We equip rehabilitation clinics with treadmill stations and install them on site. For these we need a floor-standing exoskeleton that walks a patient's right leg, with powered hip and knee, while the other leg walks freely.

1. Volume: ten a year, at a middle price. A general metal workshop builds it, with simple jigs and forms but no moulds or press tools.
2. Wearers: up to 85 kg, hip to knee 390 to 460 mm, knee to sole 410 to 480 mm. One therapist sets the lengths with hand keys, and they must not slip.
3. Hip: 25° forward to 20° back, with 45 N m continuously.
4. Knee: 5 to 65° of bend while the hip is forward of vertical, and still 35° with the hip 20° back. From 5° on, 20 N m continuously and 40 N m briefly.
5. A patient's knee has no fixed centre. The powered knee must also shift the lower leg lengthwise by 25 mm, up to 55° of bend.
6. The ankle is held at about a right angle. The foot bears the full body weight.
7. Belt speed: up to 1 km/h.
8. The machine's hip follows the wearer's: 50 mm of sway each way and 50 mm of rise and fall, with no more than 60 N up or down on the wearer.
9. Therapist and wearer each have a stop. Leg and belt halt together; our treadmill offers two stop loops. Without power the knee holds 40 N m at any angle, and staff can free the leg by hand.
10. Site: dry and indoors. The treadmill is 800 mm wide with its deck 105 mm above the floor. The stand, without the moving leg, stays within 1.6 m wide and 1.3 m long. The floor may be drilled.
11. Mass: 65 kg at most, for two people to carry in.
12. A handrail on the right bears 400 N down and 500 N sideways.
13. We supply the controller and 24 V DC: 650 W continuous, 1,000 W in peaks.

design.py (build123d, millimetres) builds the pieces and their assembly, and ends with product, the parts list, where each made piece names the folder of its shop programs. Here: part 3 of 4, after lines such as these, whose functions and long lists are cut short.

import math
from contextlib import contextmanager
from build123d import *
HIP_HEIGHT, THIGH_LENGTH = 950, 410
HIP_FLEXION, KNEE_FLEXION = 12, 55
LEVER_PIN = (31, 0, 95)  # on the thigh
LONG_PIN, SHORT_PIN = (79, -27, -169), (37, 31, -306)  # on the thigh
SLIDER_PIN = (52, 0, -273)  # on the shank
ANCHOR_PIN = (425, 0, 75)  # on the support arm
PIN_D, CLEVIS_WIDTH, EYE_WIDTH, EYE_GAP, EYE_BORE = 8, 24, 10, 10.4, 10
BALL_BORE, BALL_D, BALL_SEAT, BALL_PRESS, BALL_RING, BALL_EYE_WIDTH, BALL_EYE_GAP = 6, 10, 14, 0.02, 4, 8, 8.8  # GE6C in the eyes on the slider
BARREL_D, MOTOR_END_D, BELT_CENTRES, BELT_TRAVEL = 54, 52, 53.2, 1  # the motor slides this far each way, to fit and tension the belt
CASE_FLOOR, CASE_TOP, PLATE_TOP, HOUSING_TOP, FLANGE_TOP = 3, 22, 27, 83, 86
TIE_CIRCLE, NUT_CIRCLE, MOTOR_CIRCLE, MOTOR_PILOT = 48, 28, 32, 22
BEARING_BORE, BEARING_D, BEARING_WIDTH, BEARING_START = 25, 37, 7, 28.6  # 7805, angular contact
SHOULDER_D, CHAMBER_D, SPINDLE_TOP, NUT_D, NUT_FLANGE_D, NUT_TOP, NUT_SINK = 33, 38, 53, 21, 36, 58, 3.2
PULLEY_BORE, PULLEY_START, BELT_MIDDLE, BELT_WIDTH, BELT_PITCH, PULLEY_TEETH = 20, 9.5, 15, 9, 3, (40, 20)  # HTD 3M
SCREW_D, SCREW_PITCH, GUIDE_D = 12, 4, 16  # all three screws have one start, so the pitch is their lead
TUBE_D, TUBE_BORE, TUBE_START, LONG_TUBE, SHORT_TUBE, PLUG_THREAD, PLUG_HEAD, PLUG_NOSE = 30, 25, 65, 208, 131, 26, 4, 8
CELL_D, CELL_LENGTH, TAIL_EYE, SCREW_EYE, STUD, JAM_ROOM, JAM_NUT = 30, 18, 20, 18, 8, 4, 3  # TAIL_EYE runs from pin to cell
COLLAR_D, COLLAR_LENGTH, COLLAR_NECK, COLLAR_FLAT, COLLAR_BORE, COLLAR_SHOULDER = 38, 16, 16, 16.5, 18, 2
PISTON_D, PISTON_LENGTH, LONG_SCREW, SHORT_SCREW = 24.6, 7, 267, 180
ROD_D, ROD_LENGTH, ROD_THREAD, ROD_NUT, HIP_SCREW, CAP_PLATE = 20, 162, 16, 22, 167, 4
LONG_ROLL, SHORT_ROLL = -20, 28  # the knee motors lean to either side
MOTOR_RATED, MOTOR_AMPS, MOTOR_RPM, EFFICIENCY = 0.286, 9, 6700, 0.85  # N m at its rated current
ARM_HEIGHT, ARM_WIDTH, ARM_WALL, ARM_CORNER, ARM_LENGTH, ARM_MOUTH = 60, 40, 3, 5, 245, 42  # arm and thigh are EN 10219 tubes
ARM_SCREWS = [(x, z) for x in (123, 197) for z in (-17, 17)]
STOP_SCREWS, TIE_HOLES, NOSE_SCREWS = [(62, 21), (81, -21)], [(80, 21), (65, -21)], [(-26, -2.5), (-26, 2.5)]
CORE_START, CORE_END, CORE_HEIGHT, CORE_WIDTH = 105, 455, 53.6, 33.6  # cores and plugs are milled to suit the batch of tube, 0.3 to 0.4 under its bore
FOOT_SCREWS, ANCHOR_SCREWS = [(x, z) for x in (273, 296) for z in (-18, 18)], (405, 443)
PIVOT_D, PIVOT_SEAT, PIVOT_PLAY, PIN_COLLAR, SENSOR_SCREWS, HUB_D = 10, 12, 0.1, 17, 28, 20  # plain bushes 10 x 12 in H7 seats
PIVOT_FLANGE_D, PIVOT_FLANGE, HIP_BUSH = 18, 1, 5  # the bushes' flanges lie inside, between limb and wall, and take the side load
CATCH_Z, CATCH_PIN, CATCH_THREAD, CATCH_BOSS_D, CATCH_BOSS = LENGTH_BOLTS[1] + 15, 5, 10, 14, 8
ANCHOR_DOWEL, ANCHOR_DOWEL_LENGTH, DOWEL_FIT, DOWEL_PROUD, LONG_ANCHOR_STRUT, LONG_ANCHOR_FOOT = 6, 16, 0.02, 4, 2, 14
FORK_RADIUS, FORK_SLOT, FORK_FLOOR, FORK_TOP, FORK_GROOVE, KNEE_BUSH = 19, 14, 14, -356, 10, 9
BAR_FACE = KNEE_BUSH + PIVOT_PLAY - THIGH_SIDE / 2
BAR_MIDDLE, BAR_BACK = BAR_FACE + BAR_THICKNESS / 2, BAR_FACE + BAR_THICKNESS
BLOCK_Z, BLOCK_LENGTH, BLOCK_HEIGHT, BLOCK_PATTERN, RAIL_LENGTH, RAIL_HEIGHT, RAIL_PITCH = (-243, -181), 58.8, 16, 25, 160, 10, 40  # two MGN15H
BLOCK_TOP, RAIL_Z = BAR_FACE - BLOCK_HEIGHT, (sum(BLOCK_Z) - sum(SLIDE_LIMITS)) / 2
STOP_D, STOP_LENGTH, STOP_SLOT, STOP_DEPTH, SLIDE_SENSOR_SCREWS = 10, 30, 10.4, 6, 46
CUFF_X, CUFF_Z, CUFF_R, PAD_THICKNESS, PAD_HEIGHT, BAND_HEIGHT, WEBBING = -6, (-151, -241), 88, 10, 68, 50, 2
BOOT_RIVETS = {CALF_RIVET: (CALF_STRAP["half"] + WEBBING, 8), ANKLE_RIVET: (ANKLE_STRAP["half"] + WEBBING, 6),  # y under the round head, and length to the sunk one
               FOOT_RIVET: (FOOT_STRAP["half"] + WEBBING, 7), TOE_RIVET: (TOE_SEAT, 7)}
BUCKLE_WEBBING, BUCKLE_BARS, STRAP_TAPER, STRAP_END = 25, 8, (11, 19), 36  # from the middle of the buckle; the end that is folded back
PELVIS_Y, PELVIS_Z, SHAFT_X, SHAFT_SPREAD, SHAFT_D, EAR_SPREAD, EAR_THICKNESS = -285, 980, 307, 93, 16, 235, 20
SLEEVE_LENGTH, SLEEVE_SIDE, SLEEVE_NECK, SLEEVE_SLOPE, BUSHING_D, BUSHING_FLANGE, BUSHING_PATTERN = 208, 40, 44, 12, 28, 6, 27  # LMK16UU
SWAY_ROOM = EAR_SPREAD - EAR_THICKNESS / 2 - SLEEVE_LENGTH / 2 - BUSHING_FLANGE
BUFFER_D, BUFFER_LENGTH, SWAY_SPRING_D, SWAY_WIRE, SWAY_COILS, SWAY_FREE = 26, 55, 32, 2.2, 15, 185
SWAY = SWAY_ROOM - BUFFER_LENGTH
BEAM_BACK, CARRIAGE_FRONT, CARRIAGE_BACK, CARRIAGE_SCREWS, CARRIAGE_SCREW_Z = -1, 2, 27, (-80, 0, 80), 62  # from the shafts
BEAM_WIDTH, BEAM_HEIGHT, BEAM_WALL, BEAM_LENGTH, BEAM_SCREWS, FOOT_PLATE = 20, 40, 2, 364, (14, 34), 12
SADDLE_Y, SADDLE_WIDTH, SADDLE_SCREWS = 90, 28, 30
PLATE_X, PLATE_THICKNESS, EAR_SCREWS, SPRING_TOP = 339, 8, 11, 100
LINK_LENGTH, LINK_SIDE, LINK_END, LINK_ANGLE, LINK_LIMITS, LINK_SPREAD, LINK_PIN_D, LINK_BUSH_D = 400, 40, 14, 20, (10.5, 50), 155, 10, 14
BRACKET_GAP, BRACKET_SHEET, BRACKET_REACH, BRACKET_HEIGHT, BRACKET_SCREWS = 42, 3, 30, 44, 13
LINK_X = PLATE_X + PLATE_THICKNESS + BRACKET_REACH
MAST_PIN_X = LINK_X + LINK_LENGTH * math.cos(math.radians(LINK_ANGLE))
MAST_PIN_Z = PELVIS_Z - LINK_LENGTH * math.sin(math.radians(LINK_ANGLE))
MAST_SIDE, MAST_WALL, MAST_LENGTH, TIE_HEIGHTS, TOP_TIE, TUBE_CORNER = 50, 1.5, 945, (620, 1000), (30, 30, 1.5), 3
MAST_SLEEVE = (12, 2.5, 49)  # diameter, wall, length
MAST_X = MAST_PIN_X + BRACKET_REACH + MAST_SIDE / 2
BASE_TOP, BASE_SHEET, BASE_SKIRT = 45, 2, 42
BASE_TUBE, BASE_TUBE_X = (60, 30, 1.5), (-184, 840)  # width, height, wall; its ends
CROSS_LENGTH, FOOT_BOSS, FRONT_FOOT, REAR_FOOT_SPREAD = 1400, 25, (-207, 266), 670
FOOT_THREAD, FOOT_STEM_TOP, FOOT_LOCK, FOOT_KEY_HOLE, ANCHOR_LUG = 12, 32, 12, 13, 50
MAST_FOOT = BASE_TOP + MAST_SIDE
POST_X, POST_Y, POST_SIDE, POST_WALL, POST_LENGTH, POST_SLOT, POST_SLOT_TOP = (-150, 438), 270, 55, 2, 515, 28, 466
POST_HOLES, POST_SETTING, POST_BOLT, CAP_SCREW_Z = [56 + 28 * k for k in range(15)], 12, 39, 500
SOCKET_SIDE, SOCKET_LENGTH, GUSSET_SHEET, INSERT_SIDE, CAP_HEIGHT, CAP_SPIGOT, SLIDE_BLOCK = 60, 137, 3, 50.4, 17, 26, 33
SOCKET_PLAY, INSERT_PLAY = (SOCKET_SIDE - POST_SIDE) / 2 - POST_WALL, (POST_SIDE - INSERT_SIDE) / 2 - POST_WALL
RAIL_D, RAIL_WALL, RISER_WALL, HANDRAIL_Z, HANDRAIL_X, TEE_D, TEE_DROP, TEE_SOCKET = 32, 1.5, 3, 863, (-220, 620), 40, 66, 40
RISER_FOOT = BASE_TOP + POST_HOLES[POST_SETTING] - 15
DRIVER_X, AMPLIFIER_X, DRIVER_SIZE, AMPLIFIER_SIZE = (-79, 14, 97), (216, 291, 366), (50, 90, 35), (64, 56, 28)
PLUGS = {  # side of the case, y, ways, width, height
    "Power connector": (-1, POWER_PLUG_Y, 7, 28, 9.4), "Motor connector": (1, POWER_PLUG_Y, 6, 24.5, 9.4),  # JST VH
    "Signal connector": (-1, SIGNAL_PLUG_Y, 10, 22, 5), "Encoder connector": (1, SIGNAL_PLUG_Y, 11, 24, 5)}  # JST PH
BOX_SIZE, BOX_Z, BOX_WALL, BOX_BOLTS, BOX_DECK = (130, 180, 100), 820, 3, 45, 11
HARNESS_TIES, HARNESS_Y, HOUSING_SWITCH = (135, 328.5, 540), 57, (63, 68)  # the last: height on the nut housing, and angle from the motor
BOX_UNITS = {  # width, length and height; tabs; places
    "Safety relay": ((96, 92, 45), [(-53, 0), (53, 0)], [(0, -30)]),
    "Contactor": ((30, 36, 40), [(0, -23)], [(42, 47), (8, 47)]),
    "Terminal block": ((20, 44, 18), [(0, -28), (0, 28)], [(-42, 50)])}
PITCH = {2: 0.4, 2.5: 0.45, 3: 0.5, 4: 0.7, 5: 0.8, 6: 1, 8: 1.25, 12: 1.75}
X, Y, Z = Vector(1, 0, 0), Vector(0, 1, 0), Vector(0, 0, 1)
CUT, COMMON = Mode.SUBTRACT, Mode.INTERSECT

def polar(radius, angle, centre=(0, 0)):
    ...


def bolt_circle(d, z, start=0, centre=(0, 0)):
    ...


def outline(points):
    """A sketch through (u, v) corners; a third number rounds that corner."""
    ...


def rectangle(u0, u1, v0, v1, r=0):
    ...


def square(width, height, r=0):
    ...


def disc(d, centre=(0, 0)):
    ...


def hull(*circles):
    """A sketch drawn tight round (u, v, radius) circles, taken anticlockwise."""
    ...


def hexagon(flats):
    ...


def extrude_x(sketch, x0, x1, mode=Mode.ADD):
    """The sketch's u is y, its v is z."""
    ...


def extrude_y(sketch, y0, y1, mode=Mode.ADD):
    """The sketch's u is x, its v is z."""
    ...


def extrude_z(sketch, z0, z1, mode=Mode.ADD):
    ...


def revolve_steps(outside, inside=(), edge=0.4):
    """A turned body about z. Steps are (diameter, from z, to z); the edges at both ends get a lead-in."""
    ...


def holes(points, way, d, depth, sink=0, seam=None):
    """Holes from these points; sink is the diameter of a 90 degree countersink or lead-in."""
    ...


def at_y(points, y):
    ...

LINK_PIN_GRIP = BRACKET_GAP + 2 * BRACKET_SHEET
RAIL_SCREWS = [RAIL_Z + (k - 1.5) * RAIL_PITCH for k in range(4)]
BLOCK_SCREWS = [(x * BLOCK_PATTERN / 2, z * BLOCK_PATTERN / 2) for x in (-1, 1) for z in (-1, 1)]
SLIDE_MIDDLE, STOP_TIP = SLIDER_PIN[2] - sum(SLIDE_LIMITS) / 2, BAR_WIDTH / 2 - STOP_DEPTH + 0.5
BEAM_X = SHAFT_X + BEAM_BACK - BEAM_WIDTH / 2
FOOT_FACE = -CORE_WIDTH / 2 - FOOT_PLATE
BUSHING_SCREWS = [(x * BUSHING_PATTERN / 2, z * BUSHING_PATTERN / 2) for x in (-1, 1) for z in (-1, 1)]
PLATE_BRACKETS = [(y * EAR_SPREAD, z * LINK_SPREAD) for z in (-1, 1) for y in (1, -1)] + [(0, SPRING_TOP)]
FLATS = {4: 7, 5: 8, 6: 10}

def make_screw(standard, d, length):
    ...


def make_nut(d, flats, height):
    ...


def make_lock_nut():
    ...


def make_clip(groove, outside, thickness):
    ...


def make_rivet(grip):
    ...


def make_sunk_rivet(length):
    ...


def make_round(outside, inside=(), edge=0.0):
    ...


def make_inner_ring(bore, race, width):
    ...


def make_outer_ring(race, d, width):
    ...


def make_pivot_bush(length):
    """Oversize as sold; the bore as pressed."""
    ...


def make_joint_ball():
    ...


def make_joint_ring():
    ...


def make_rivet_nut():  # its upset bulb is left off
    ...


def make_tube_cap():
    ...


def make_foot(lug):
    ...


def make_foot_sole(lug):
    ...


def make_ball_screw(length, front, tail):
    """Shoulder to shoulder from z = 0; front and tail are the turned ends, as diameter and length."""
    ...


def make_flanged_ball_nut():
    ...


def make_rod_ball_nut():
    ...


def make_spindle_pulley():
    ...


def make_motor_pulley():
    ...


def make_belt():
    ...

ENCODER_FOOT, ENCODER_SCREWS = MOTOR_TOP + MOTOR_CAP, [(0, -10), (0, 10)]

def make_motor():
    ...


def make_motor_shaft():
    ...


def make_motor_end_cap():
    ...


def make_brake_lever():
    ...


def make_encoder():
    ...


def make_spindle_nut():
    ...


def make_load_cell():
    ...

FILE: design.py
def make_limit_switch(d):
    with BuildPart() as switch:  # with its saddle
        extrude_z(rectangle(-3, 3, d / 2 - 2, d / 2 + 4.5, 0.8), -9, 9)
        extrude_z(disc(d + 0.1), -9, 9, CUT)
    return switch.part


def make_angle_sensor():
    with BuildPart() as sensor:
        extrude_z(outline([(-19, -5, 4), (0, -15, 12), (19, -5, 4), (19, 5, 4), (0, 15, 12), (-19, 5, 4)]), 0, 3)
        extrude_z(disc(22), 0, 12)
        holes([(0, 0, 0)], Z, 19.6, 3)
        holes([(s * SENSOR_SCREWS / 2, 0, 0) for s in (-1, 1)], Z, 3.2, 3)
    return sensor.part


def guide_section(grow):
    face, half = BAR_FACE, 7.5 + grow
    side = [(half, face), (half, face - 5), (half - 1.2, face - 6), (half - 1.2, face - 7), (half, face - 8), (half, face - RAIL_HEIGHT - grow)]
    return outline(side + [(-x, y) for x, y in side[::-1]])


def make_guide_rail():
    with BuildPart() as rail:
        extrude_z(guide_section(0), RAIL_Z - RAIL_LENGTH / 2, RAIL_Z + RAIL_LENGTH / 2)
        holes([(0, BAR_FACE - RAIL_HEIGHT, z) for z in RAIL_SCREWS], Y, 6, 4.5)
        holes([(0, BAR_FACE - RAIL_HEIGHT, z) for z in RAIL_SCREWS], Y, 3.5, RAIL_HEIGHT)
    return rail.part


def make_guide_block():
    with BuildPart() as block:
        extrude_z(rectangle(-16, 16, BLOCK_TOP, BAR_FACE - 4, 1), -BLOCK_LENGTH / 2, BLOCK_LENGTH / 2)
        extrude_z(guide_section(0.03), -BLOCK_LENGTH, BLOCK_LENGTH, CUT)
        holes(at_y(BLOCK_SCREWS, BLOCK_TOP), Y, 3, 4.5)
    return block.part


def make_linear_bushing():
    with BuildPart() as bushing:
        extrude_z(square(37, 37, 4), 0, BUSHING_FLANGE)
        extrude_z(disc(BUSHING_D), -31, 0)
        holes([(0, 0, BUSHING_FLANGE)], -Z, SHAFT_D + 0.04, 37)
        holes([(0, 0, BUSHING_FLANGE)], -Z, 25, 1.5)
        holes([(x, y, BUSHING_FLANGE) for x, y in BUSHING_SCREWS], -Z, 7.5, 4.1)
        holes([(x, y, BUSHING_FLANGE) for x, y in BUSHING_SCREWS], -Z, 4.5, BUSHING_FLANGE)
    return bushing.part


SPRING_PISTON = 280  # from the cylinder's eye


def spring_length(link_angle):
    x, z = polar(LINK_LENGTH, link_angle)
    return math.hypot(x, MAST_PIN_Z + z + SPRING_TOP - TIE_HEIGHTS[0])


SPRING_LENGTH = spring_length(LINK_ANGLE)
SPRING_IN, SPRING_OUT = (spring_length(angle) - SPRING_LENGTH for angle in LINK_LIMITS)


def spring_eye():
    extrude_y(disc(20), -5, 5)
    holes([(0, -5, 0)], Y, LINK_PIN_D + 0.1, 10)


def make_gas_spring():
    shut, out = SPRING_PISTON + SPRING_IN, SPRING_PISTON + 20 + SPRING_OUT
    with BuildPart() as cylinder:
        revolve_steps([(10, 7, 40), (28, 40, 400)], [(0, 7, shut), (24.02, shut, out), (10, out, 400)])
        spring_eye()
    return cylinder.part


def make_gas_spring_rod():
    tip = SPRING_LENGTH - SPRING_PISTON
    with BuildPart() as rod:
        revolve_steps([(10, 7, 34), (20, 34, 60), (10, 60, tip - 20), (24, tip - 20, tip)])
        spring_eye()
        extrude_y(disc(7, (0, 48)), 0, 80)  # release lever
    return rod.part


def make_buckle():
    half = BUCKLE_WEBBING / 2 + 0.5
    with BuildPart() as buckle:
        for y in (-BUCKLE_BARS, 0, BUCKLE_BARS):
            extrude_x(disc(2 * WEBBING - 0.2, (y, 0)), -half, half)
        for s in (-1, 1):
            extrude_x(square(2 * BUCKLE_BARS + 12, 6, 2.5), *sorted((s * half, s * (half + 3))))
    return buckle.part


def make_pull_tab():
    with BuildPart() as tab:
        extrude_z(square(24, 10, 4), 0, 2)
    return tab.part

def make_cable_tie(width, height):
    top = RAIL_D / 2 + height
    loop = lambda grow: hull((0, 0, RAIL_D / 2 + grow), *((y * (width / 2 - 0.1), z, grow + 0.15) for y, z in ((1, RAIL_D / 2 + 0.1), (1, top - 0.1), (-1, top - 0.1), (-1, RAIL_D / 2 + 0.1))))
    with BuildPart() as tie:
        extrude_x(loop(1.1), -1.8, 1.8)
        extrude_x(loop(0.02), -1.8, 1.8, CUT)
        extrude_x(rectangle(-width / 2 + 1, -width / 2 + 6, top + 0.5, top + 4.5), -2.8, 2.8)
    return tie.part


def make_harness_tie():
    loop = lambda grow: hull((0, 0, RAIL_D / 2 + grow), (HARNESS_Y, -1.5, 15 + grow))
    with BuildPart() as tie:
        extrude_x(loop(1.1), -1.8, 1.8)
        extrude_x(loop(0.02), -1.8, 1.8, CUT)
    return tie.part


def make_arm_tie():
    half, face = math.dist(*TIE_HOLES) / 2, ARM_WIDTH / 2
    loop = lambda grow: outline([(-half - grow, -face - 0.6 - grow, 0.6 + grow), (half + grow, -face - 0.6 - grow, 0.6 + grow), (half + grow, face + 10 + grow, 8 + grow), (-half - grow, face + 10 + grow, 8 + grow)])
    with BuildPart() as tie:
        extrude_z(loop(0.5), -1.25, 1.25)
        extrude_z(loop(-0.5), -1.25, 1.25, CUT)
    return tie.part


def make_amplifier():
    width, length, top = AMPLIFIER_SIZE
    with BuildPart() as box:
        extrude_y(rectangle(-width / 2, width / 2, 0, top, 2), -length / 2, length / 2)
        extrude_z(square(width + 2, length + 2), top - 3.4, top - 3, CUT)  # the lid, its seam and its screws
        extrude_z(square(width - 1, length - 1), top - 3.4, top - 3)
        for x in (-1, 1):
            for y in (-1, 1):
                holes([(x * (width / 2 - 5), y * (length / 2 - 5), top)], -Z, 5.6, 2)
                extrude_z(disc(4.6, (x * (width / 2 - 5), y * (length / 2 - 5))), top - 2, top - 0.3)
        extrude_z(hexagon(10).moved(Pos(10, -16)), top, top + 5)
        extrude_z(disc(8, (10, -16)), top, top + 14)
        extrude_y(disc(9, (-12, 14)), length / 2, length / 2 + 6)
    return box.part


def make_plug(piece):
    *_, wide, high = PLUGS[piece]
    with BuildPart() as plug:  # the soldered header and its keyed plug, drawn as one
        extrude_x(rectangle(-wide / 2, wide / 2, 0, high), 14, 26)
        extrude_x(rectangle(0.8 - wide / 2, wide / 2 - 0.8, 0.6, high - 0.6), 26, 32)
    return plug.part


def make_block(width, length, height, tabs):
    """A unit in a plastic case that is screwed down through a flange 3 thick."""
    xs, ys = [-width / 2, width / 2, *(x + s for x, _ in tabs for s in (-5, 5))], [-length / 2, length / 2, *(y + s for _, y in tabs for s in (-5, 5))]
    with BuildPart() as unit:
        extrude_z(rectangle(min(xs), max(xs), min(ys), max(ys), 2), 0, 3)
        extrude_z(square(width, length, 2), 0, height)
        holes([(x, y, 0) for x, y in tabs], Z, 3.3, 3)
    return unit.part


def make_box_unit(piece):
    sizes, tabs, _ = BOX_UNITS[piece]
    return make_block(*sizes, tabs)


def make_wearer_stop():
    with BuildPart() as stop:
        add(make_block(36, 36, 30, [(0, -23), (0, 23)]))
        revolve_steps([(20, 30, 40), (32, 40, 50)], edge=3)
    return stop.part


def make_contact_block():
    with BuildPart() as block:
        extrude_z(square(30, 36, 2), -42, 0)
        holes([(0, 0, 0)], -Z, 22, 14)
    return block.part


def make_gland():
    with BuildPart() as gland:
        revolve_steps([(16, -8, 0), (15.2, 0, 5.5), (21.2, 5.5, 25)], [(10, -8, 25)], 1)
        extrude_z(hexagon(19), 0, 3.5)
        holes([(0, 0, 0)], Z, 10, 4)
    return gland.part


# ================================================================ the pieces
ALUMINIUM, STEEL, STAINLESS, ACETAL, C45 = "aluminium 6061-T6", "mild steel S235", "stainless steel 304", "acetal (POM)", "steel C45"
ALLOY = "alloy steel 42CrMo4"
MADE = [  # material, finish, pieces
    (ALUMINIUM, "aluminium", "Belt case, Motor plate, Nut housing, Tube flange, Long tube, Short tube, Tail plug, Neck plug, Guide collar, Tail eye, Arm core, Hip anchor, "
     "Lever clevis, Long anchor, Short anchor, Knee fork, Guide sector, Slider, Beam foot, Lateral beam, Beam saddle, Carriage, Bearing sleeve, Shaft ear, Lift link, Post plug, Rail tee, "
     "Lever plug, Fork plug, Boot arm"),
    (ALUMINIUM, "black paint", "Cuff mount, Back plate"),
    ("aluminium 5052-H32", "black paint", "Cuff carrier, Carriage plate"),
    (C45, "blackened steel", "Spindle, Screw hub, Screw eye, Ball eye"),
    ("stainless steel 303", "stainless steel", "Push rod, Clevis pin, Link pin, Hip pin, Hip hub"),
    (ALLOY, "zinc steel", "Shank bar, Boot plate"),  # bought quenched and tempered, yield 750 MPa
    (ALLOY, "blackened steel", "Knee pin, Slider pin"),
    ("structural steel S355", "zinc steel", "Cap plate"),
    (STEEL, "zinc steel", "Support arm, Thigh tube, Link bracket, Post"),
    (STAINLESS, "stainless steel", "Ring plate, Far base beam, Near base beam, Base tube, Foot boss, Cross beam, Mast, Mast tie, Top tie, Mast sleeve, Post socket, Socket gusset, Riser, Handrail"),
    (ACETAL, "#e2d9bd plastic", "Post cap, Slide block, Rod gland, Link bush, Spring spacer"),
    (ACETAL, "black plastic", "Hip stop"),
    ("phosphor bronze", "bronze", "Guide roller, Screw piston, Rod piston, Screw bush, Tip bush"),
    ("PP", "#787d84 plastic", "Boot shell"),
    ("felt", "#161616 fabric", "Cuff pad"),
    ("felt", "#787d84 fabric", "Boot liner"),
    ("fabric", "#1c1c1d fabric", "Cuff band, Cuff flap, Side strap, Strap tab, Calf strap, Ankle strap, Foot strap"),
    ("PP", "#1c1c1d plastic", "Sole patch"),
    ("rubber", "black rubber", "Sole tread"),
    ("ASA", "#1f3f9a plastic", "Driver base, Driver cover"),
    ("PETG", "light grey plastic", "Junction box, Junction lid"),
    ("FR4", "green", "Driver board"),
    (ALLOY, "zinc steel", "Stirrup"),  # bought quenched and tempered
    ("spring steel", "steel", "Sway spring"),
    (STEEL, "zinc steel", "Knee tube, Catch boss")]
PIECES, SHAPES = {}, {}
for material, finish, names in MADE:
    for name in names.split(", "):
        folder = name.lower().replace(" ", "_")
        PIECES[name], SHAPES[name] = {"folder": folder, "material": material, "finish": finish}, globals()["make_" + folder]


def thread(male, d, pitch, start, end):
    point = lambda p: [0, 0, p] if isinstance(p, (int, float)) else list(p)
    return {"male": male, "d": d, "pitch": pitch, "from": point(start), "to": point(end)}


def sockets(points, way, d, depth):
    return [thread(False, d, PITCH[d], p, Vector(p) + way * depth) for p in points]


PIECES["Screw eye"]["threads"] = sockets([(0, 0, SCREW_EYE)], -Z, 6, SCREW_EYE - EYE_BORE / 2)
PIECES["Ball eye"]["threads"] = sockets([(0, 0, SCREW_EYE)], -Z, 6, SCREW_EYE - BALL_SEAT / 2)
PIECES["Spindle"]["threads"] = [thread(True, PULLEY_BORE, 1, 3.5, 10.5)]
PIECES["Tube flange"]["threads"] = [thread(False, TUBE_D, 1, TUBE_START + 3, 77)]
PIECES["Push rod"]["threads"] = [thread(False, ROD_THREAD, 1, 0, 11)]
PIECES["Catch boss"]["threads"] = [thread(False, CATCH_THREAD, 1, 0, CATCH_BOSS)]
for name, length in (("Long tube", LONG_TUBE), ("Short tube", SHORT_TUBE)):
    PIECES[name]["threads"] = [thread(True, TUBE_D, 1, 0, 14), thread(False, PLUG_THREAD, 1, length - 11, length)]
for name in ("Tail plug", "Neck plug", "Rod gland"):
    PIECES[name]["threads"] = [thread(True, PLUG_THREAD, 1, -PLUG_NOSE, -2)]


def buy(name, sold_as, shape, finish="steel", grams=None, threads=None, material=None):
    more = {"grams": grams, "threads": threads, "material": material}
    PIECES[name], SHAPES[name] = {"bought": sold_as, "finish": finish, **{k: v for k, v in more.items() if v}}, shape


MOTOR = f"brushed DC servo motor 24 V 200 W, {MOTOR_RPM} rpm, 45 x 100, with spring-applied holding brake 24 V 0.6 N m and hand release"
buy("Motor", MOTOR, make_motor, "black paint", 560, sockets(bolt_circle(MOTOR_CIRCLE, PLATE_TOP), Z, 3, 7), "steel")
buy("Motor shaft", MOTOR, make_motor_shaft, "steel", 15)
buy("Motor end cap", MOTOR, make_motor_end_cap, "aluminium", 30, sockets([(x, y, ENCODER_FOOT) for x, y in ENCODER_SCREWS], -Z, 2.5, 5), "aluminium")
buy("Brake lever", MOTOR, make_brake_lever, "red plastic", 6, material="steel")
buy("Encoder", "optical encoder 500 lines 5 V with line driver", make_encoder, "black plastic", 18)
buy("Spindle pulley", "timing pulley HTD 3M 40 teeth, bore 20", make_spindle_pulley, "aluminium", 28, sockets([(-18.7, 0, BELT_MIDDLE)], X, 4, 8.7))
buy("Motor pulley", "timing pulley HTD 3M 20 teeth, bore 6", make_motor_pulley, "aluminium", 9, sockets([(7.5, 0, 6.4)], -X, 3, 4.5))
buy("Belt", "timing belt HTD 198-3M-9", make_belt, "black rubber", 4, material="rubber")
buy("Spindle nut", "slotted shaft nut KM4, M20x1, 32 x 6, secured with threadlocker", make_spindle_nut, "blackened steel", 20, [thread(False, PULLEY_BORE, 1, 3.5, PULLEY_START)])
buy("Spindle bearing inner", "angular contact ball bearing 7805, 25 x 37 x 7", lambda: make_inner_ring(BEARING_BORE, 28.5, BEARING_WIDTH), grams=8)
buy("Spindle bearing outer", "angular contact ball bearing 7805, 25 x 37 x 7", lambda: make_outer_ring(28.5, BEARING_D, BEARING_WIDTH), grams=14)
# The pivots' bushes bear 1.7 kN each at the hip at rated torque, and 4.7 kN at the knee at its peak
buy("Hip bush", "flanged plain bearing 10 x 12 x 5, flange 18 x 1, self-lubricating, 150 MPa", lambda: make_pivot_bush(HIP_BUSH), "dark grey plastic", 1)
buy("Knee bush", "flanged plain bearing 10 x 12 x 9, flange 18 x 1, self-lubricating, 150 MPa", lambda: make_pivot_bush(KNEE_BUSH), "dark grey plastic", 1)
buy("Joint ball", "spherical plain bearing GE6C, 6 x 14 x 6, 3.6 kN dynamic", make_joint_ball, "chrome", 1.5)
buy("Joint ring", "spherical plain bearing GE6C, 6 x 14 x 6, 3.6 kN dynamic", make_joint_ring, "steel", 2.5)
for name, length in (("Long", LONG_SCREW), ("Short", SHORT_SCREW)):
    sold_as = f"rolled ball screw 12 x {SCREW_PITCH}, {length} long, with flanged nut and machined ends"
    buy(name + " ball screw", sold_as, lambda n=length: make_ball_screw(n, (6, STUD), (6, 5)), "steel", round(0.78 * length), [thread(True, 6, 1, 0, -STUD), thread(True, 6, 1, length, length + 5)])
    buy(name + " ball nut", sold_as, make_flanged_ball_nut, "steel", 70)
sold_as = f"rolled ball screw 12 x 4, {HIP_SCREW} long, with round nut and machined ends"
buy("Hip ball screw", sold_as, lambda: make_hip_ball_screw(), "steel", 142, [thread(True, 6, 1, HIP_SCREW, HIP_SCREW + STUD)])
buy("Hip ball nut", sold_as, make_rod_ball_nut, "steel", 68, [thread(True, ROD_THREAD, 1, PISTON_LENGTH, PISTON_LENGTH + 9)])
buy("Load cell", "tension and compression load cell 2 kN, M6 studs", make_load_cell, "stainless steel", 60, [thread(True, 6, 1, 0, -STUD), thread(True, 6, 1, CELL_LENGTH, CELL_LENGTH + JAM_ROOM + STUD)])
buy("Eye bush", "plain bush 8 x 10 x 10, PTFE-lined bronze", lambda: make_round([(EYE_BORE, -5, 5)], [(PIN_D, -5, 5)]), "bronze", 2)
buy("Piston magnet", "ring magnet 21 x 17 x 2", lambda: make_round([(21, 0, 2)], [(17, 0, 2)]), "nickel", 2)
buy("Screw magnet", "MAGNET 20x2", lambda: make_round([(20, 0, 2)]), "nickel")
buy("Pin magnet", "MAGNET 6x3", lambda: make_round([(6, 0, 3)], edge=0.2), "nickel")
buy("Length catch", f"indexing plunger M{CATCH_THREAD}x1, spring-loaded pin {CATCH_PIN}, knob 16",
    lambda: make_round([(CATCH_PIN, -5, 0.3), (CATCH_THREAD, 0.3, CATCH_BOSS), (13, CATCH_BOSS, 12), (10, 12, 14), (16, 14, 25)], edge=0.5),
    "steel", 28, [thread(True, CATCH_THREAD, 1, 0.3, CATCH_BOSS)], "steel")
buy("Limit switch", "magnetic cylinder switch 5 to 24 V, normally closed, 2 mT, saddle 30", lambda: make_limit_switch(TUBE_D), "black plastic", 1)
buy("Housing switch", "magnetic cylinder switch 5 to 24 V, normally closed, 2 mT, saddle 54", lambda: make_limit_switch(BARREL_D), "black plastic", 1)
buy("Angle sensor", "magnetic absolute angle sensor 5 V, 12 bit, two independent outputs", make_angle_sensor, "black plastic", 10)
buy("Slide sensor", "magnetic absolute linear position sensor 5 V, 35 mm, two independent outputs", lambda: make_block(16, 36, 8, [(0, s * SLIDE_SENSOR_SCREWS / 2) for s in (-1, 1)]), "black plastic", 10)
buy("Slide stop", f"hardened dowel pin ISO 8734, {STOP_D} m6 x {STOP_LENGTH}", lambda: make_round([(STOP_D + 0.01, 0, STOP_LENGTH)], edge=0.6), "steel", 18, material="steel")
GUIDE = f"miniature linear guide MGN15H, two blocks on a rail {RAIL_LENGTH} long"
buy("Guide rail", GUIDE, make_guide_rail, "steel", 170)
buy("Guide block", GUIDE, make_guide_block, "steel", 92, sockets(at_y(BLOCK_SCREWS, BLOCK_TOP), Y, 3, 4.5))
buy("Linear bushing", "flanged linear ball bushing LMK16UU", make_linear_bushing, "steel", 120)
buy("Guide shaft", "hardened and ground shaft 16 h6 x 490", lambda: make_round([(SHAFT_D, -EAR_SPREAD - EAR_THICKNESS / 2, EAR_SPREAD + EAR_THICKNESS / 2)], edge=0.8), "chrome", 770, material="steel")
buy("Sway buffer", f"polyurethane buffer sleeve {BUFFER_D} x {BUFFER_LENGTH}, 80 Shore A, tight on a shaft of {SHAFT_D}",
    lambda: make_round([(BUFFER_D, 0, BUFFER_LENGTH)], [(SHAFT_D - 0.4, 0, BUFFER_LENGTH)]), "black rubber", 22, material="TPU")
# The gas spring is locked for strapping in, and latched open for walking. With a tenth of progression it then lifts 305 N at the bottom and 230 N at the top,
# against the 255 N that carrier and leg weigh: they float, and follow the wearer's rise and fall.
GAS_SPRING = "lockable gas spring 28/10, 500 N, with latching release lever, length and stroke to order"
buy("Gas spring", GAS_SPRING, make_gas_spring, "black paint", 620, material="steel")
buy("Gas spring rod", GAS_SPRING, make_gas_spring_rod, "chrome", 280, material="steel")
FEET = {0: ("Levelling foot", "Foot sole", "pad 40", 45), ANCHOR_LUG: ("Anchor foot", "Anchor foot sole", "swivel pad 50 with fixing lug", 120)}
for lug, (name, sole, pad, grams) in FEET.items():
    sold_as = f"levelling foot M12 x 24, hexagon socket in the stem's top, {pad}, with bonded anti-slip rubber sole"
    buy(name, sold_as, lambda lug=lug: make_foot(lug), "black plastic", grams, [thread(True, FOOT_THREAD, PITCH[FOOT_THREAD], 8, FOOT_STEM_TOP)], "steel")
    buy(sole, sold_as, lambda lug=lug: make_foot_sole(lug), "black rubber", round(grams / 11), material="rubber NBR")
buy("Rail cap", "ribbed tube insert 32", lambda: make_round([(RAIL_D - 2 * RAIL_WALL + 0.08, -11, 0), (RAIL_D, 0, 2)], [(24, -11, -1), (0, -1, 2)], 0.6), "light grey plastic", 3, material="LDPE")
buy("Tube cap", "ribbed square tube insert 50 x 50", make_tube_cap, "black plastic", 12, material="LDPE")
buy("Rivet nut", "knurled blind rivet nut M4, stainless, grip 0.5 to 2.5", make_rivet_nut, "stainless steel", 1, [thread(False, 4, PITCH[4], -10, -4)])
buy("Ladder buckle", "ladder buckle for 25 mm webbing", make_buckle, "black plastic", 5)
buy("Ankle buckle", "sew-on pull tab for webbing", make_pull_tab, "#2f8fe0 plastic", 1)
buy("Amplifier", "load cell amplifier 24 V, 0 to 10 V out", make_amplifier, "dark grey paint", 120, material="aluminium")
buy("Driver tie", "cable tie 3.6 x 300", lambda: make_cable_tie(*DRIVER_SIZE[1:]), "white plastic", 1)
buy("Harness tie", "cable tie 3.6 x 300", make_harness_tie, "white plastic", 1)
buy("Arm tie", "cable tie 2.5 x 200", make_arm_tie, "white plastic", 1)
buy("Hank tie", "cable tie 3.6 x 100", lambda: make_round([(11.6, -1.8, 1.8)], [(9.4, -1.8, 1.8)]), "white plastic", 1)
buy("Amplifier tie", "cable tie 3.6 x 250", lambda: make_cable_tie(*AMPLIFIER_SIZE[1:]), "white plastic", 1)
for name in ("Power connector", "Motor connector"):
    buy(name, f"JST VH header and keyed plug, {PLUGS[name][2]} way, 10 A a pin", lambda piece=name: make_plug(piece), "white plastic", 3)
for name in ("Signal connector", "Encoder connector"):
    buy(name, f"JST PH header and keyed plug, {PLUGS[name][2]} way", lambda piece=name: make_plug(piece), "white plastic", 2)
buy("Safety relay", "configurable two-channel safety relay 24 V, 6 NO 6 A, 8 digital and 6 analogue inputs with limit and rate monitoring, monitored reset, feedback loop",
    lambda: make_box_unit("Safety relay"), "yellow plastic", 380)
buy("Contactor", "power relay 24 V coil, 40 A DC, 500 A inrush, with mirror contact and coil suppressor", lambda: make_box_unit("Contactor"), "black plastic", 70)
buy("Terminal block", "fuse block 40 A, three 15 A blade fuses, and bars for return, armed and logic rails", lambda: make_box_unit("Terminal block"), "grey plastic", 30)
buy("Stop button", "latching emergency stop button head, 22 mm", lambda: make_round([(22, -15, 0), (29, 0, 12), (40, 12, 26)], edge=1.5), "red plastic", 30, [thread(True, 22, 1, 0, -15)])
buy("Stop contacts", "contact block 2 NC 24 V 3 A, positive opening, with mounting collar", make_contact_block, "black plastic", 40, [thread(False, 22, 1, 0, -14)])
buy("Reset button", "flush push button head, 22 mm", lambda: make_round([(22, -15, 0), (29, 0, 11)], edge=1.5), "blue plastic", 18, [thread(True, 22, 1, 0, -15)])
buy("Reset contacts", "contact block 1 NO 24 V 3 A with mounting collar", make_contact_block, "black plastic", 30, [thread(False, 22, 1, 0, -14)])
buy("Wearer stop", "latching emergency stop switch in its case, 2 NC 24 V 3 A, positive opening", make_wearer_stop, "red plastic", 50)
buy("Power inlet", "keyed DC power socket M20, 3 poles and earth, 24 V 40 A", lambda: make_round([(20, -14, 0), (26, 0, 3), (20, 3, 16)], edge=0.5), "nickel", 30, [thread(True, 20, 1.5, 0, -14)])
buy("Signal inlet", "keyed push-pull signal socket M25x1, 40 way", lambda: make_round([(25, -14, 0), (28, 0, 2.5)], edge=0.5), "nickel", 40, [thread(True, 25, 1, 0, -14)])
buy("Treadmill socket", "keyed panel socket M12, 8 poles 2 A, mounting thread M16x1.5", lambda: make_round([(16, -10, 0), (20, 0, 3), (14, 3, 14)], edge=0.5), "nickel", 18, [thread(True, 16, 1.5, 0, -10)])
buy("Signal nut", "lock nut M25x1", lambda: make_nut(25, 30, 4), "nickel", 8, [thread(False, 25, 1, 0, 4)])
buy("Inlet nut", "lock nut M20x1.5", lambda: make_nut(20, 24, 4), "nickel", 6, [thread(False, 20, 1.5, 0, 4)])
buy("Gland", "GLAND M16", make_gland, "black plastic")
buy("Gland nut", "lock nut M16x1.5", lambda: make_nut(16, 20, 4), "black plastic", 1, [thread(False, 16, 1.5, 0, 4)])
buy("Dowel", "ISO2338 3x20", lambda: make_round([(3, 0, 20)], edge=0.3))
buy("Anchor dowel", f"ISO2338 {ANCHOR_DOWEL}x{ANCHOR_DOWEL_LENGTH}", lambda: make_round([(ANCHOR_DOWEL, 0, ANCHOR_DOWEL_LENGTH)], edge=0.6))
buy("Clip 5", "DIN6799 5", lambda: make_clip(5, 11, 0.7))
buy("Clip 6", "DIN6799 6", lambda: make_clip(6, 12, 0.7))
buy("Clip 8", "DIN6799 8", lambda: make_clip(8, 16, 1))
for d, height, standard in ((5, 4.7, "ISO4032"), (6, 5.2, "ISO4032")):
    buy(f"Nut M{d}", f"{standard} M{d}", lambda d=d, height=height: make_nut(d, FLATS[d], height))
buy("Lock nut", "ISO7040 M6", make_lock_nut)
buy("Jam nut", "ISO4035 M6", lambda: make_nut(6, FLATS[6], JAM_NUT))
buy("Rivet 4x7", "RIVET 4x7", lambda: make_rivet(7), "nickel")
for _, length in BOOT_RIVETS.values():
    buy(f"Sunk rivet 4x{length}", f"countersunk solid rivet DIN 661, 4 mm, set to a length of {length}", lambda length=length: make_sunk_rivet(length), "nickel", 1.5, material="copper")
    PIECES[f"Sunk rivet 4x{length}"]["set"] = True


def make_hip_ball_screw():
    with BuildPart() as screw:
        add(make_ball_screw(HIP_SCREW, (7.99, NUT_TOP - 32.5), (6, STUD)))
        holes([(5, 0, 44 - NUT_TOP)], -X, 3, 10)
    return screw.part


# ================================================================ putting it together
# Every thread in metal is drawn home against its shoulder, with medium-strength threadlocker. Only the tail eye of an actuator is set by hand,
# to lean the motor, and locked by its jam nut; the front eye finds its place as the screw turns in its nut.
PLACES, BODIES, JOINS, JOINTS, LOOPS, COUPLES, STOPS, SPRINGS, STEPS = {}, {"frame": []}, [], [], [], [], [], [], [[]]
SCREW_STANDARDS = {"Cap screw": "ISO4762", "Button screw": "ISO7380", "Pan screw": "ISO7045", "Countersunk screw": "ISO10642", "Hex bolt": "ISO4017",
                   "Set screw": "ISO4026", "Stud": "ROD", "Tapping screw": "TAPPING"}


def frame(at, z=Z, x=None):
    return Location(Plane(at, z_dir=z, x_dir=x))


def point(place, at=(0, 0, 0)):
    return (place * Pos(*at)).position


def direction(place, way=Z):
    return point(place, way) - point(place)


def copy(piece, place, body):
    PLACES.setdefault(piece, []).append(place)
    name = f"{piece}-{len(PLACES[piece])}"
    BODIES.setdefault(body, []).append(name)
    return name


def step(names, place, way=Z, travel=40, **words):
    if "path" in words:
        words["path"] = [direction(place, move) for move in words["path"]]
    elif "in_place" not in words:
        words |= {"from": direction(place, Vector(way).normalized()), "travel": travel}
    STEPS[-1].append({"put": list(names), **words})


def put(piece, place, body, way=Z, travel=40, join=None, **words):
    """One copy, which comes along way in its own frame; join is (the other copy, how)."""
    name = copy(piece, place, body)
    step([name], place, way, travel, **words)
    if join:
        JOINS.append([name, *join])
    return name


def screws(kind, d, length, place, points, out, body, travel=0, **words):
    """Screws whose heads bear at these points and look along out."""
    size = f"{d}x{length}" if kind == "Tapping screw" else f"M{d}x{length}"
    finish = "blackened steel" if kind in ("Stud", "Set screw") or (kind, d) == ("Cap screw", 3) else "stainless steel"
    buy(f"{kind} {size}", f"{SCREW_STANDARDS[kind]} {size}", lambda: make_screw(SCREW_STANDARDS[kind], d, length), finish)
    names = [copy(f"{kind} {size}", place * frame(p, out), body) for p in points]
    step(names, place, out, travel or length + 2, **words)
    return names


def nuts(d, place, points, out, body):
    step([copy(f"Nut M{d}", place * frame(p, out), body) for p in points], place, out, 14)


def sleeves(piece, sizes, place, points, out, body):
    """Sleeves that stand on these points inside a tube; gives their outer ends."""
    step([copy(piece, place * frame(p, out), body) for p in points], place, out, sizes[2] + 5)
    return [Vector(p) + out * sizes[2] for p in points]


@contextmanager
def aside(name, place=None, way=Z, travel=60, **words):
    """A group that is built on the bench; with a place, it then goes in along way."""
    STEPS.append([])
    yield
    steps = STEPS.pop()
    STEPS[-1].append({"group": name, "steps": steps})
    if place:
        step(["@" + name], place, way, travel, **words)


def joint(name, kind, on, moves, place, axis=Y, at=(0, 0, 0), **words):
    JOINTS.append({"name": name, "type": kind, "on": on, "moves": moves, "at": point(place, at), "axis": direction(place, axis), **words})


def bearing(kind, place, fixed, turning, seat, **words):
    inner, outer = copy(kind + " bearing inner", place, turning), copy(kind + " bearing outer", place, fixed)
    step([inner, outer], place, **words)
    JOINS.append([outer, seat, "press"])
    return inner


def pin(piece, place, grip, body, clip_from=-X, clip=6):
    """A headed pin whose head bears on the plane of place, and its clip."""
    name = put(piece, place, body, Z, grip + 6)
    put(f"Clip {clip}", place * frame((0, 0, -grip - 0.25 - {5: 0.7, 6: 0.7, 8: 1}[clip]), Z, -clip_from), body, -X, 14, (name, "snap"))
    return name


WORLD, HIP = Location(), Pos(0, 0, HIP_HEIGHT)
THIGH = HIP * Rot(0, HIP_FLEXION, 0)
SHANK = THIGH * Pos(0, 0, -THIGH_LENGTH) * Rot(0, -KNEE_FLEXION, 0)
SLIDE_SENSOR = SHANK * frame((0, BAR_BACK, SLIDE_MIDDLE), Y, X)
PELVIS = Pos(SHAFT_X, PELVIS_Y, PELVIS_Z)
HANDRAIL = Pos(0, POST_Y, HANDRAIL_Z)
BOX = frame((MAST_X, PELVIS_Y + EAR_SPREAD + MAST_SIDE / 2, BOX_Z), Y, X)
HANK = Pos(74, 190, 764) * Rot(0, 35, 0)
DRIVERS = [HANDRAIL * Pos(x, 0, RAIL_D / 2) for x in DRIVER_X]
AMPLIFIERS = [HANDRAIL * Pos(x, 0, RAIL_D / 2) for x in AMPLIFIER_X]


def line_of_action(front, tail, case_from_front, flip=1):
    along = (tail - front).normalized()
    return frame(front + along * case_from_front, along, flip * Y.cross(along)), (tail - front).length - case_from_front


def knee_line(tail_pin, tail_length, shank=SHANK):
    front, tail = point(shank, (SLIDER_PIN[0], tail_pin[1], SLIDER_PIN[2])), point(THIGH, tail_pin)
    return line_of_action(front, tail, (tail - front).length - tail_length)[0], (tail - front).length - tail_length


HIP_NOSE = SCREW_EYE + 5.2 + CAP_PLATE
LONG_TAIL = TUBE_START + LONG_TUBE + PLUG_HEAD + CELL_LENGTH + TAIL_EYE
SHORT_TAIL = TUBE_START + SHORT_TUBE + COLLAR_SHOULDER + COLLAR_LENGTH + COLLAR_NECK + CELL_LENGTH + TAIL_EYE
HIP_LINE, HIP_TAIL = line_of_action(point(THIGH, LEVER_PIN), point(HIP, ANCHOR_PIN), HIP_NOSE, -1)
LONG_LINE, LONG_NOSE = knee_line(LONG_PIN, LONG_TAIL)
SHORT_LINE, SHORT_NOSE = knee_line(SHORT_PIN, SHORT_TAIL)
ACTUATORS = {  # line, roll, front eye, tail eye, tube, places of the limit switches
    "hip": (HIP_LINE, 0, HIP_NOSE, HIP_TAIL, "Long tube", (114, 208)),
    "long": (LONG_LINE, LONG_ROLL, LONG_NOSE, LONG_TAIL, "Long tube", (HOUSING_SWITCH[0], 262)),
    "short": (SHORT_LINE, SHORT_ROLL, SHORT_NOSE, SHORT_TAIL, "Short tube", (HOUSING_SWITCH[0], 184))}
MOTORS = {}


def fit_base():
    """Stainless weldment, TIG fillets throughout."""
    centre = Pos(MAST_X, PELVIS_Y, 0)
    cross = put("Cross beam", centre * Pos(0, 0, BASE_TOP + MAST_SIDE / 2), "frame")
    feet = [(ANCHOR_LUG, centre * Pos(0, s * REAR_FOOT_SPREAD, 0)) for s in (1, -1)]
    for _, foot in feet:
        put("Foot boss", foot * Pos(0, 0, BASE_TOP), "frame", -Z, 45, (cross, "weld"))
    for piece, side, y in (("Far base beam", 1, 0), ("Near base beam", -1, 2 * PELVIS_Y)):
        with aside(piece.lower(), WORLD, -Z, 2):
            beam = put(piece, Pos(0, y, BASE_TOP), "frame", join=(cross, "weld"))
            put("Base tube", Pos(0, y + side * (POST_Y + SOCKET_PLAY), BASE_TOP - BASE_SHEET - BASE_TUBE[1] / 2), "frame", -Z, 45, (beam, "weld"))
            feet.append((0, Pos(FRONT_FOOT[0], y + side * FRONT_FOOT[1], 0)))
            put("Foot boss", feet[-1][1] * Pos(0, 0, BASE_TOP - BASE_SHEET), "frame", -Z, 45, (beam, "weld"))
            for x in POST_X if side > 0 else ():
                foot = Pos(x + SOCKET_PLAY, POST_Y + SOCKET_PLAY, BASE_TOP)
                socket = put("Post socket", foot, "frame", join=(beam, "weld"))
                for offset in (SOCKET_SIDE / 2, -SOCKET_SIDE / 2 - GUSSET_SHEET):
                    JOINS.append([put("Socket gusset", foot * Pos(offset, 0, 0), "frame", -Y, 60, (beam, "weld")), socket, "weld"])
    masts = [put("Mast", centre * Pos(0, s * EAR_SPREAD, MAST_FOOT), "frame", join=(cross, "weld")) for s in (1, -1)]
    for piece, z in zip(("Mast tie", "Top tie"), TIE_HEIGHTS):
        JOINS.append([put(piece, centre * Pos(0, 0, z), "frame", X, 60, (masts[0], "weld")), masts[1], "weld"])
    for s, mast in zip((1, -1), masts):
        put("Tube cap", centre * Pos(0, s * EAR_SPREAD, MAST_FOOT + MAST_LENGTH), "frame", Z, 15, (mast, "press"))
        put("Tube cap", centre * frame((0, s * CROSS_LENGTH / 2, BASE_TOP + MAST_SIDE / 2), s * Y, X), "frame", Z, 15, (cross, "press"))
    for lug, foot in feet:
        step([copy(piece, foot, "frame") for piece in FEET[lug][:2]], WORLD, -Z, 30)
        screws("Set screw", FOOT_THREAD, FOOT_LOCK, foot, [(0, 0, FOOT_STEM_TOP + FOOT_LOCK)], Z, "frame", 70)


def fit_handrail():
    for k, x in enumerate(POST_X):
        post, half = Pos(x, POST_Y, BASE_TOP), POST_SIDE / 2
        plug = post * Pos(-INSERT_PLAY, -INSERT_PLAY, 0)
        with aside(f"post {k + 1}", post, Z, SOCKET_LENGTH + 5):
            put("Post", post, "frame")
            put("Slide block", post * Pos(0, 0, POST_HOLES[POST_SETTING]), "frame", -Z, POST_HOLES[POST_SETTING] + 30)
            put("Post cap", post * Pos(0, 0, POST_LENGTH), "frame")
            for s in (1, -1):
                screws("Cap screw", 6, 10, post, [(s * half, 0, CAP_SCREW_Z)], s * X, "frame")
            put("Riser", Pos(x, POST_Y, RISER_FOOT), "frame", Z, 180)
            screws("Cap screw", 6, 60, post, [(-half, 0, POST_HOLES[POST_SETTING])], -X, "frame")  # sets the height, in shear; the block backs the walls
            nuts(6, post, [(half, 0, POST_HOLES[POST_SETTING])], X, "frame")
            put("Post plug", plug, "frame", -Z, 110)
        face = -INSERT_SIDE / 2 - 2 * POST_WALL
        screws("Hex bolt", 6, 70, plug, [(face, 0, POST_HOLES[1])], -X, "frame")
        nuts(6, plug, [(face + SOCKET_SIDE, 0, POST_HOLES[1])], X, "frame")
        screws("Stud", 6, 30, plug, [(0, face - 14, POST_BOLT)], -Y, "frame")
        nuts(6, plug, [(0, face, POST_BOLT)], -Y, "frame")
        put("Rail tee", HANDRAIL * Pos(x, 0, 0), "frame", Z, TEE_SOCKET + 5)
        screws("Set screw", 4, 5, HANDRAIL, [(x, RAIL_D / 2 + 5, 20 - TEE_DROP)], Y, "frame")
    put("Handrail", HANDRAIL * frame((HANDRAIL_X[0], 0, 0), X), "frame", -Z, 870)
    for x, out in zip(HANDRAIL_X, (-X, X)):
        put("Rail cap", HANDRAIL * frame((x, 0, 0), out), "frame", Z, 15, ("Handrail-1", "press"))
    screws("Set screw", 6, 8, HANDRAIL, [(x, 0, RAIL_D / 2 + 8) for x in POST_X], Z, "frame")

def fit_pelvic_carrier():
    back = Pos(PLATE_X, PELVIS_Y, PELVIS_Z)
    feet = [(y, MAST_PIN_Z + z) for y, z in PLATE_BRACKETS[:-1]] + [(0, TIE_HEIGHTS[0])]
    for y, z in feet:
        bracket = frame((MAST_X - MAST_SIDE / 2, PELVIS_Y + y, z), Z, -X)
        put("Link bracket", bracket, "frame", X)
        screws("Button screw", 6, 60, bracket, [(BRACKET_SHEET, 0, s * BRACKET_SCREWS) for s in (-1, 1)], X, "frame")
        nuts(6, bracket, sleeves("Mast sleeve", MAST_SLEEVE, bracket, [(-MAST_WALL, 0, s * BRACKET_SCREWS) for s in (-1, 1)], -X, "frame"), -X, "frame")
    links = ["far lower link", "near lower link", "far upper link", "near upper link"]
    outward = [Y if y > 0 else -Y for y, _ in feet]
    for body, (y, z), out in zip(links, feet, outward):
        link = Pos(MAST_PIN_X, PELVIS_Y + y, z) * Rot(0, 180 + LINK_ANGLE, 0)
        with aside(body, link, X):
            tube = put("Lift link", link, body)
            for x in (0, LINK_LENGTH):
                put("Link bush", link * frame((x, 0, 0), Y), body, -Z, 45, (tube, "press"))
        pin("Link pin", frame(point(link) + out * LINK_PIN_GRIP / 2, out, X), LINK_PIN_GRIP, "frame", clip=8)
        if body == links[0]:
            joint("height", "hinge", "frame", body, link, range=[LINK_LIMITS[0] - LINK_ANGLE, LINK_LIMITS[1] - LINK_ANGLE], holds_by=["Gas spring-1", "Gas spring rod-1"])
            joint("carrier level", "hinge", body, "carrier", link, at=(LINK_LENGTH, 0, 0))
        else:
            joint(body, "hinge", "frame", body, link)
            LOOPS.append({"between": [body, "carrier"], "at": point(link, (LINK_LENGTH, 0, 0)), "axis": Y})
    with aside("carrier", WORLD, -X):
        put("Back plate", back, "carrier")
        for y, z in PLATE_BRACKETS:
            bracket = back * Pos(PLATE_THICKNESS, y, z)
            put("Link bracket", bracket, "carrier", X)
            screws("Button screw", 6, 25 if y else 10, bracket, [(BRACKET_SHEET, 0, s * BRACKET_SCREWS) for s in (-1, 1)], X, "carrier")
            if y:
                nuts(6, bracket, [(-PLATE_THICKNESS, 0, s * BRACKET_SCREWS) for s in (-1, 1)], -X, "carrier")
        with aside("carriage", WORLD, -X):
            put("Carriage", PELVIS, "pelvis")
            put("Carriage plate", PELVIS, "pelvis", -X)
            for turn in (0, 180):
                sleeve = PELVIS * Rot(turn, 0, 0) * Pos(0, 0, -SHAFT_SPREAD)
                put("Bearing sleeve", sleeve, "pelvis", -Z)
                screws("Button screw", 5, 16, sleeve, [(CARRIAGE_BACK, y, SHAFT_SPREAD - CARRIAGE_SCREW_Z) for y in CARRIAGE_SCREWS], X, "pelvis")
                bushings = []
                for out in (Y, -Y):
                    bushing = sleeve * frame(out * SLEEVE_LENGTH / 2, out, X)
                    bushings.append(put("Linear bushing", bushing, "pelvis"))
                    screws("Cap screw", 4, 12, bushing, [(x, y, BUSHING_FLANGE - 4.1) for x, y in BUSHING_SCREWS], Z, "pelvis")
                shaft = put("Guide shaft", sleeve * frame((0, 0, 0), Y), "carrier", Z, 380)
                for out, bushing in zip((Y, -Y), bushings) if turn else ():
                    seat = sleeve * frame(out * (EAR_SPREAD - EAR_THICKNESS / 2), -out)
                    buffer = put("Sway buffer", seat, "carrier", -Z, BUFFER_LENGTH + 25, (shaft, "press"))
                    spring = put("Sway spring", seat, "carrier", -Z, SWAY_ROOM + 25)
                    SPRINGS.append({"copy": spring, "from": ["carrier", point(seat)], "to": ["pelvis", point(seat, (0, 0, SWAY_ROOM))]})
                    STOPS.append({"joint": "sway", "at": SWAY * round(direction(sleeve, out).Y), "between": [bushing, buffer]})
                for s in (1, -1):
                    put("Shaft ear", sleeve * Pos(0, s * EAR_SPREAD, 0), "carrier", s * Y)
                screws("Set screw", 5, 8, sleeve, [(-SHAFT_D / 2 - 8, s * EAR_SPREAD, 0) for s in (1, -1)], -X, "carrier")
        screws("Cap screw", 6, 20, back, [(PLATE_THICKNESS, y * EAR_SPREAD, z * SHAFT_SPREAD + s * EAR_SCREWS) for y in (-1, 1) for z in (-1, 1) for s in (-1, 1)], X, "carrier")
    joint("sway", "slide", "carrier", "pelvis", PELVIS, at=(0, 0, -SHAFT_SPREAD), range=[-SWAY, SWAY])
    for (y, z), out in zip(PLATE_BRACKETS[:-1], outward):
        pin("Link pin", frame(Vector(LINK_X, PELVIS_Y + y, PELVIS_Z + z) + out * LINK_PIN_GRIP / 2, out, X), LINK_PIN_GRIP, "carrier", X, 8)
    low, high = Vector(MAST_PIN_X, PELVIS_Y, TIE_HEIGHTS[0]), Vector(LINK_X, PELVIS_Y, PELVIS_Z + SPRING_TOP)
    rod, _ = line_of_action(low, high, 0)
    step([copy("Gas spring rod", rod, "spring rod"), copy("Gas spring", rod * Pos(0, 0, SPRING_LENGTH) * Rot(0, 180, 0), "spring cylinder")], WORLD, -Z, 45)
    for at, body, way in ((low, "frame", -X), (high, "carrier", X)):
        step([copy("Spring spacer", frame(at + out * 5.2, out), body) for out in (Y, -Y)], WORLD, Z if body == "frame" else -Z, 35)
        pin("Link pin", frame(at - Y * LINK_PIN_GRIP / 2, -Y, X), LINK_PIN_GRIP, body, way, 8)
    joint("spring swing", "hinge", "frame", "spring rod", rod)
    joint("spring stroke", "slide", "spring rod", "spring cylinder", rod, Z, (0, 0, SPRING_LENGTH - SPRING_PISTON - 40))
    LOOPS.append({"between": ["spring cylinder", "carrier"], "at": high, "axis": Y})
    STOPS.extend({"joint": "height", "at": angle - LINK_ANGLE, "between": ["Gas spring rod-1", "Gas spring-1"]} for angle in LINK_LIMITS)


def clevis_pin(limb, at, body, clip_from):
    pin("Clevis pin", limb * frame(Vector(at) - Y * CLEVIS_WIDTH / 2, -Y, X), CLEVIS_WIDTH, body, clip_from)


def fit_support_arm():
    beam, half = Pos(BEAM_X, FOOT_FACE, PELVIS_Z), ARM_WIDTH / 2
    with aside("support arm", WORLD, Y, 380):
        put("Arm core", HIP, "pelvis")
        put("Hip anchor", HIP, "pelvis")
        screws("Cap screw", 6, 65, HIP, [(x, 0, -CORE_HEIGHT / 2) for x in ANCHOR_SCREWS], -Z, "pelvis")
        put("Beam foot", HIP, "pelvis", -Y)
        screws("Cap screw", 6, 45, HIP, at_y(FOOT_SCREWS, CORE_WIDTH / 2), Y, "pelvis")
        put("Lateral beam", beam, "pelvis", -Y, 50)
        screws("Button screw", 5, 20, beam, [(-BEAM_WIDTH / 2, -s, 0) for s in BEAM_SCREWS], -X, "pelvis")
        arm = put("Support arm", HIP, "pelvis", -X, 150)
        put("Hip stop", HIP, "pelvis", -X, 130)
        for s in (-1, 1):
            screws("Cap screw", 6, 12, HIP, at_y(ARM_SCREWS, s * half), s * Y, "pelvis")
            screws("Pan screw", 4, 12, HIP, at_y(STOP_SCREWS, s * half), s * Y, "pelvis")
        for out in (-Y, Y):
            put("Hip bush", HIP * frame(out * (half - ARM_WALL - PIVOT_FLANGE), out, X), "pelvis", -Z, 10, (arm, "press"))  # drawn in from inside by a bolt
        screws("Pan screw", 2, 3, HIP, at_y(NOSE_SCREWS, 0.5 - half), -Y, "pelvis")
        put("Wearer stop", HIP * frame((160, half, 0), Y, X), "pelvis")
        screws("Pan screw", 3, 6, HIP, at_y([(160, -23), (160, 23)], half + 3), Y, "pelvis")
        with aside("hip actuator", WORLD, Z, 110):
            fit_actuator("hip")
        clevis_pin(HIP, ANCHOR_PIN, "pelvis", Y)
    for s in (1, -1):
        saddle = PELVIS * Pos(BEAM_BACK, s * SADDLE_Y, 0)
        put("Beam saddle", saddle, "pelvis", -X)
        screws("Cap screw", 6, 30, saddle, [(-BEAM_WIDTH + 5.5, 0, z * SADDLE_SCREWS) for z in (-1, 1)], -X, "pelvis")
        screws("Set screw", 5, 6, saddle, [(-BEAM_WIDTH - 6, 0, 0)], -X, "pelvis")


def fit_pivot_pin(piece, limb, body, fixed, way, end, sensor, set_screw):
    place = limb * frame((0, 0, 0), Y, X)
    with aside(piece.lower(), place, way, 46):
        name = put(piece, place, body)
        put("Pin magnet", place * Pos(0, 0, end[0] - end[1]), body, join=(name, "glue"))
    screws("Set screw", 4, set_screw, limb, [(-4.5 - set_screw, 0, 0)], -X, body)
    put("Angle sensor", sensor, fixed)
    screws("Pan screw", 3, 6, sensor, [(s * SENSOR_SCREWS / 2, 0, 3) for s in (-1, 1)], Z, fixed)
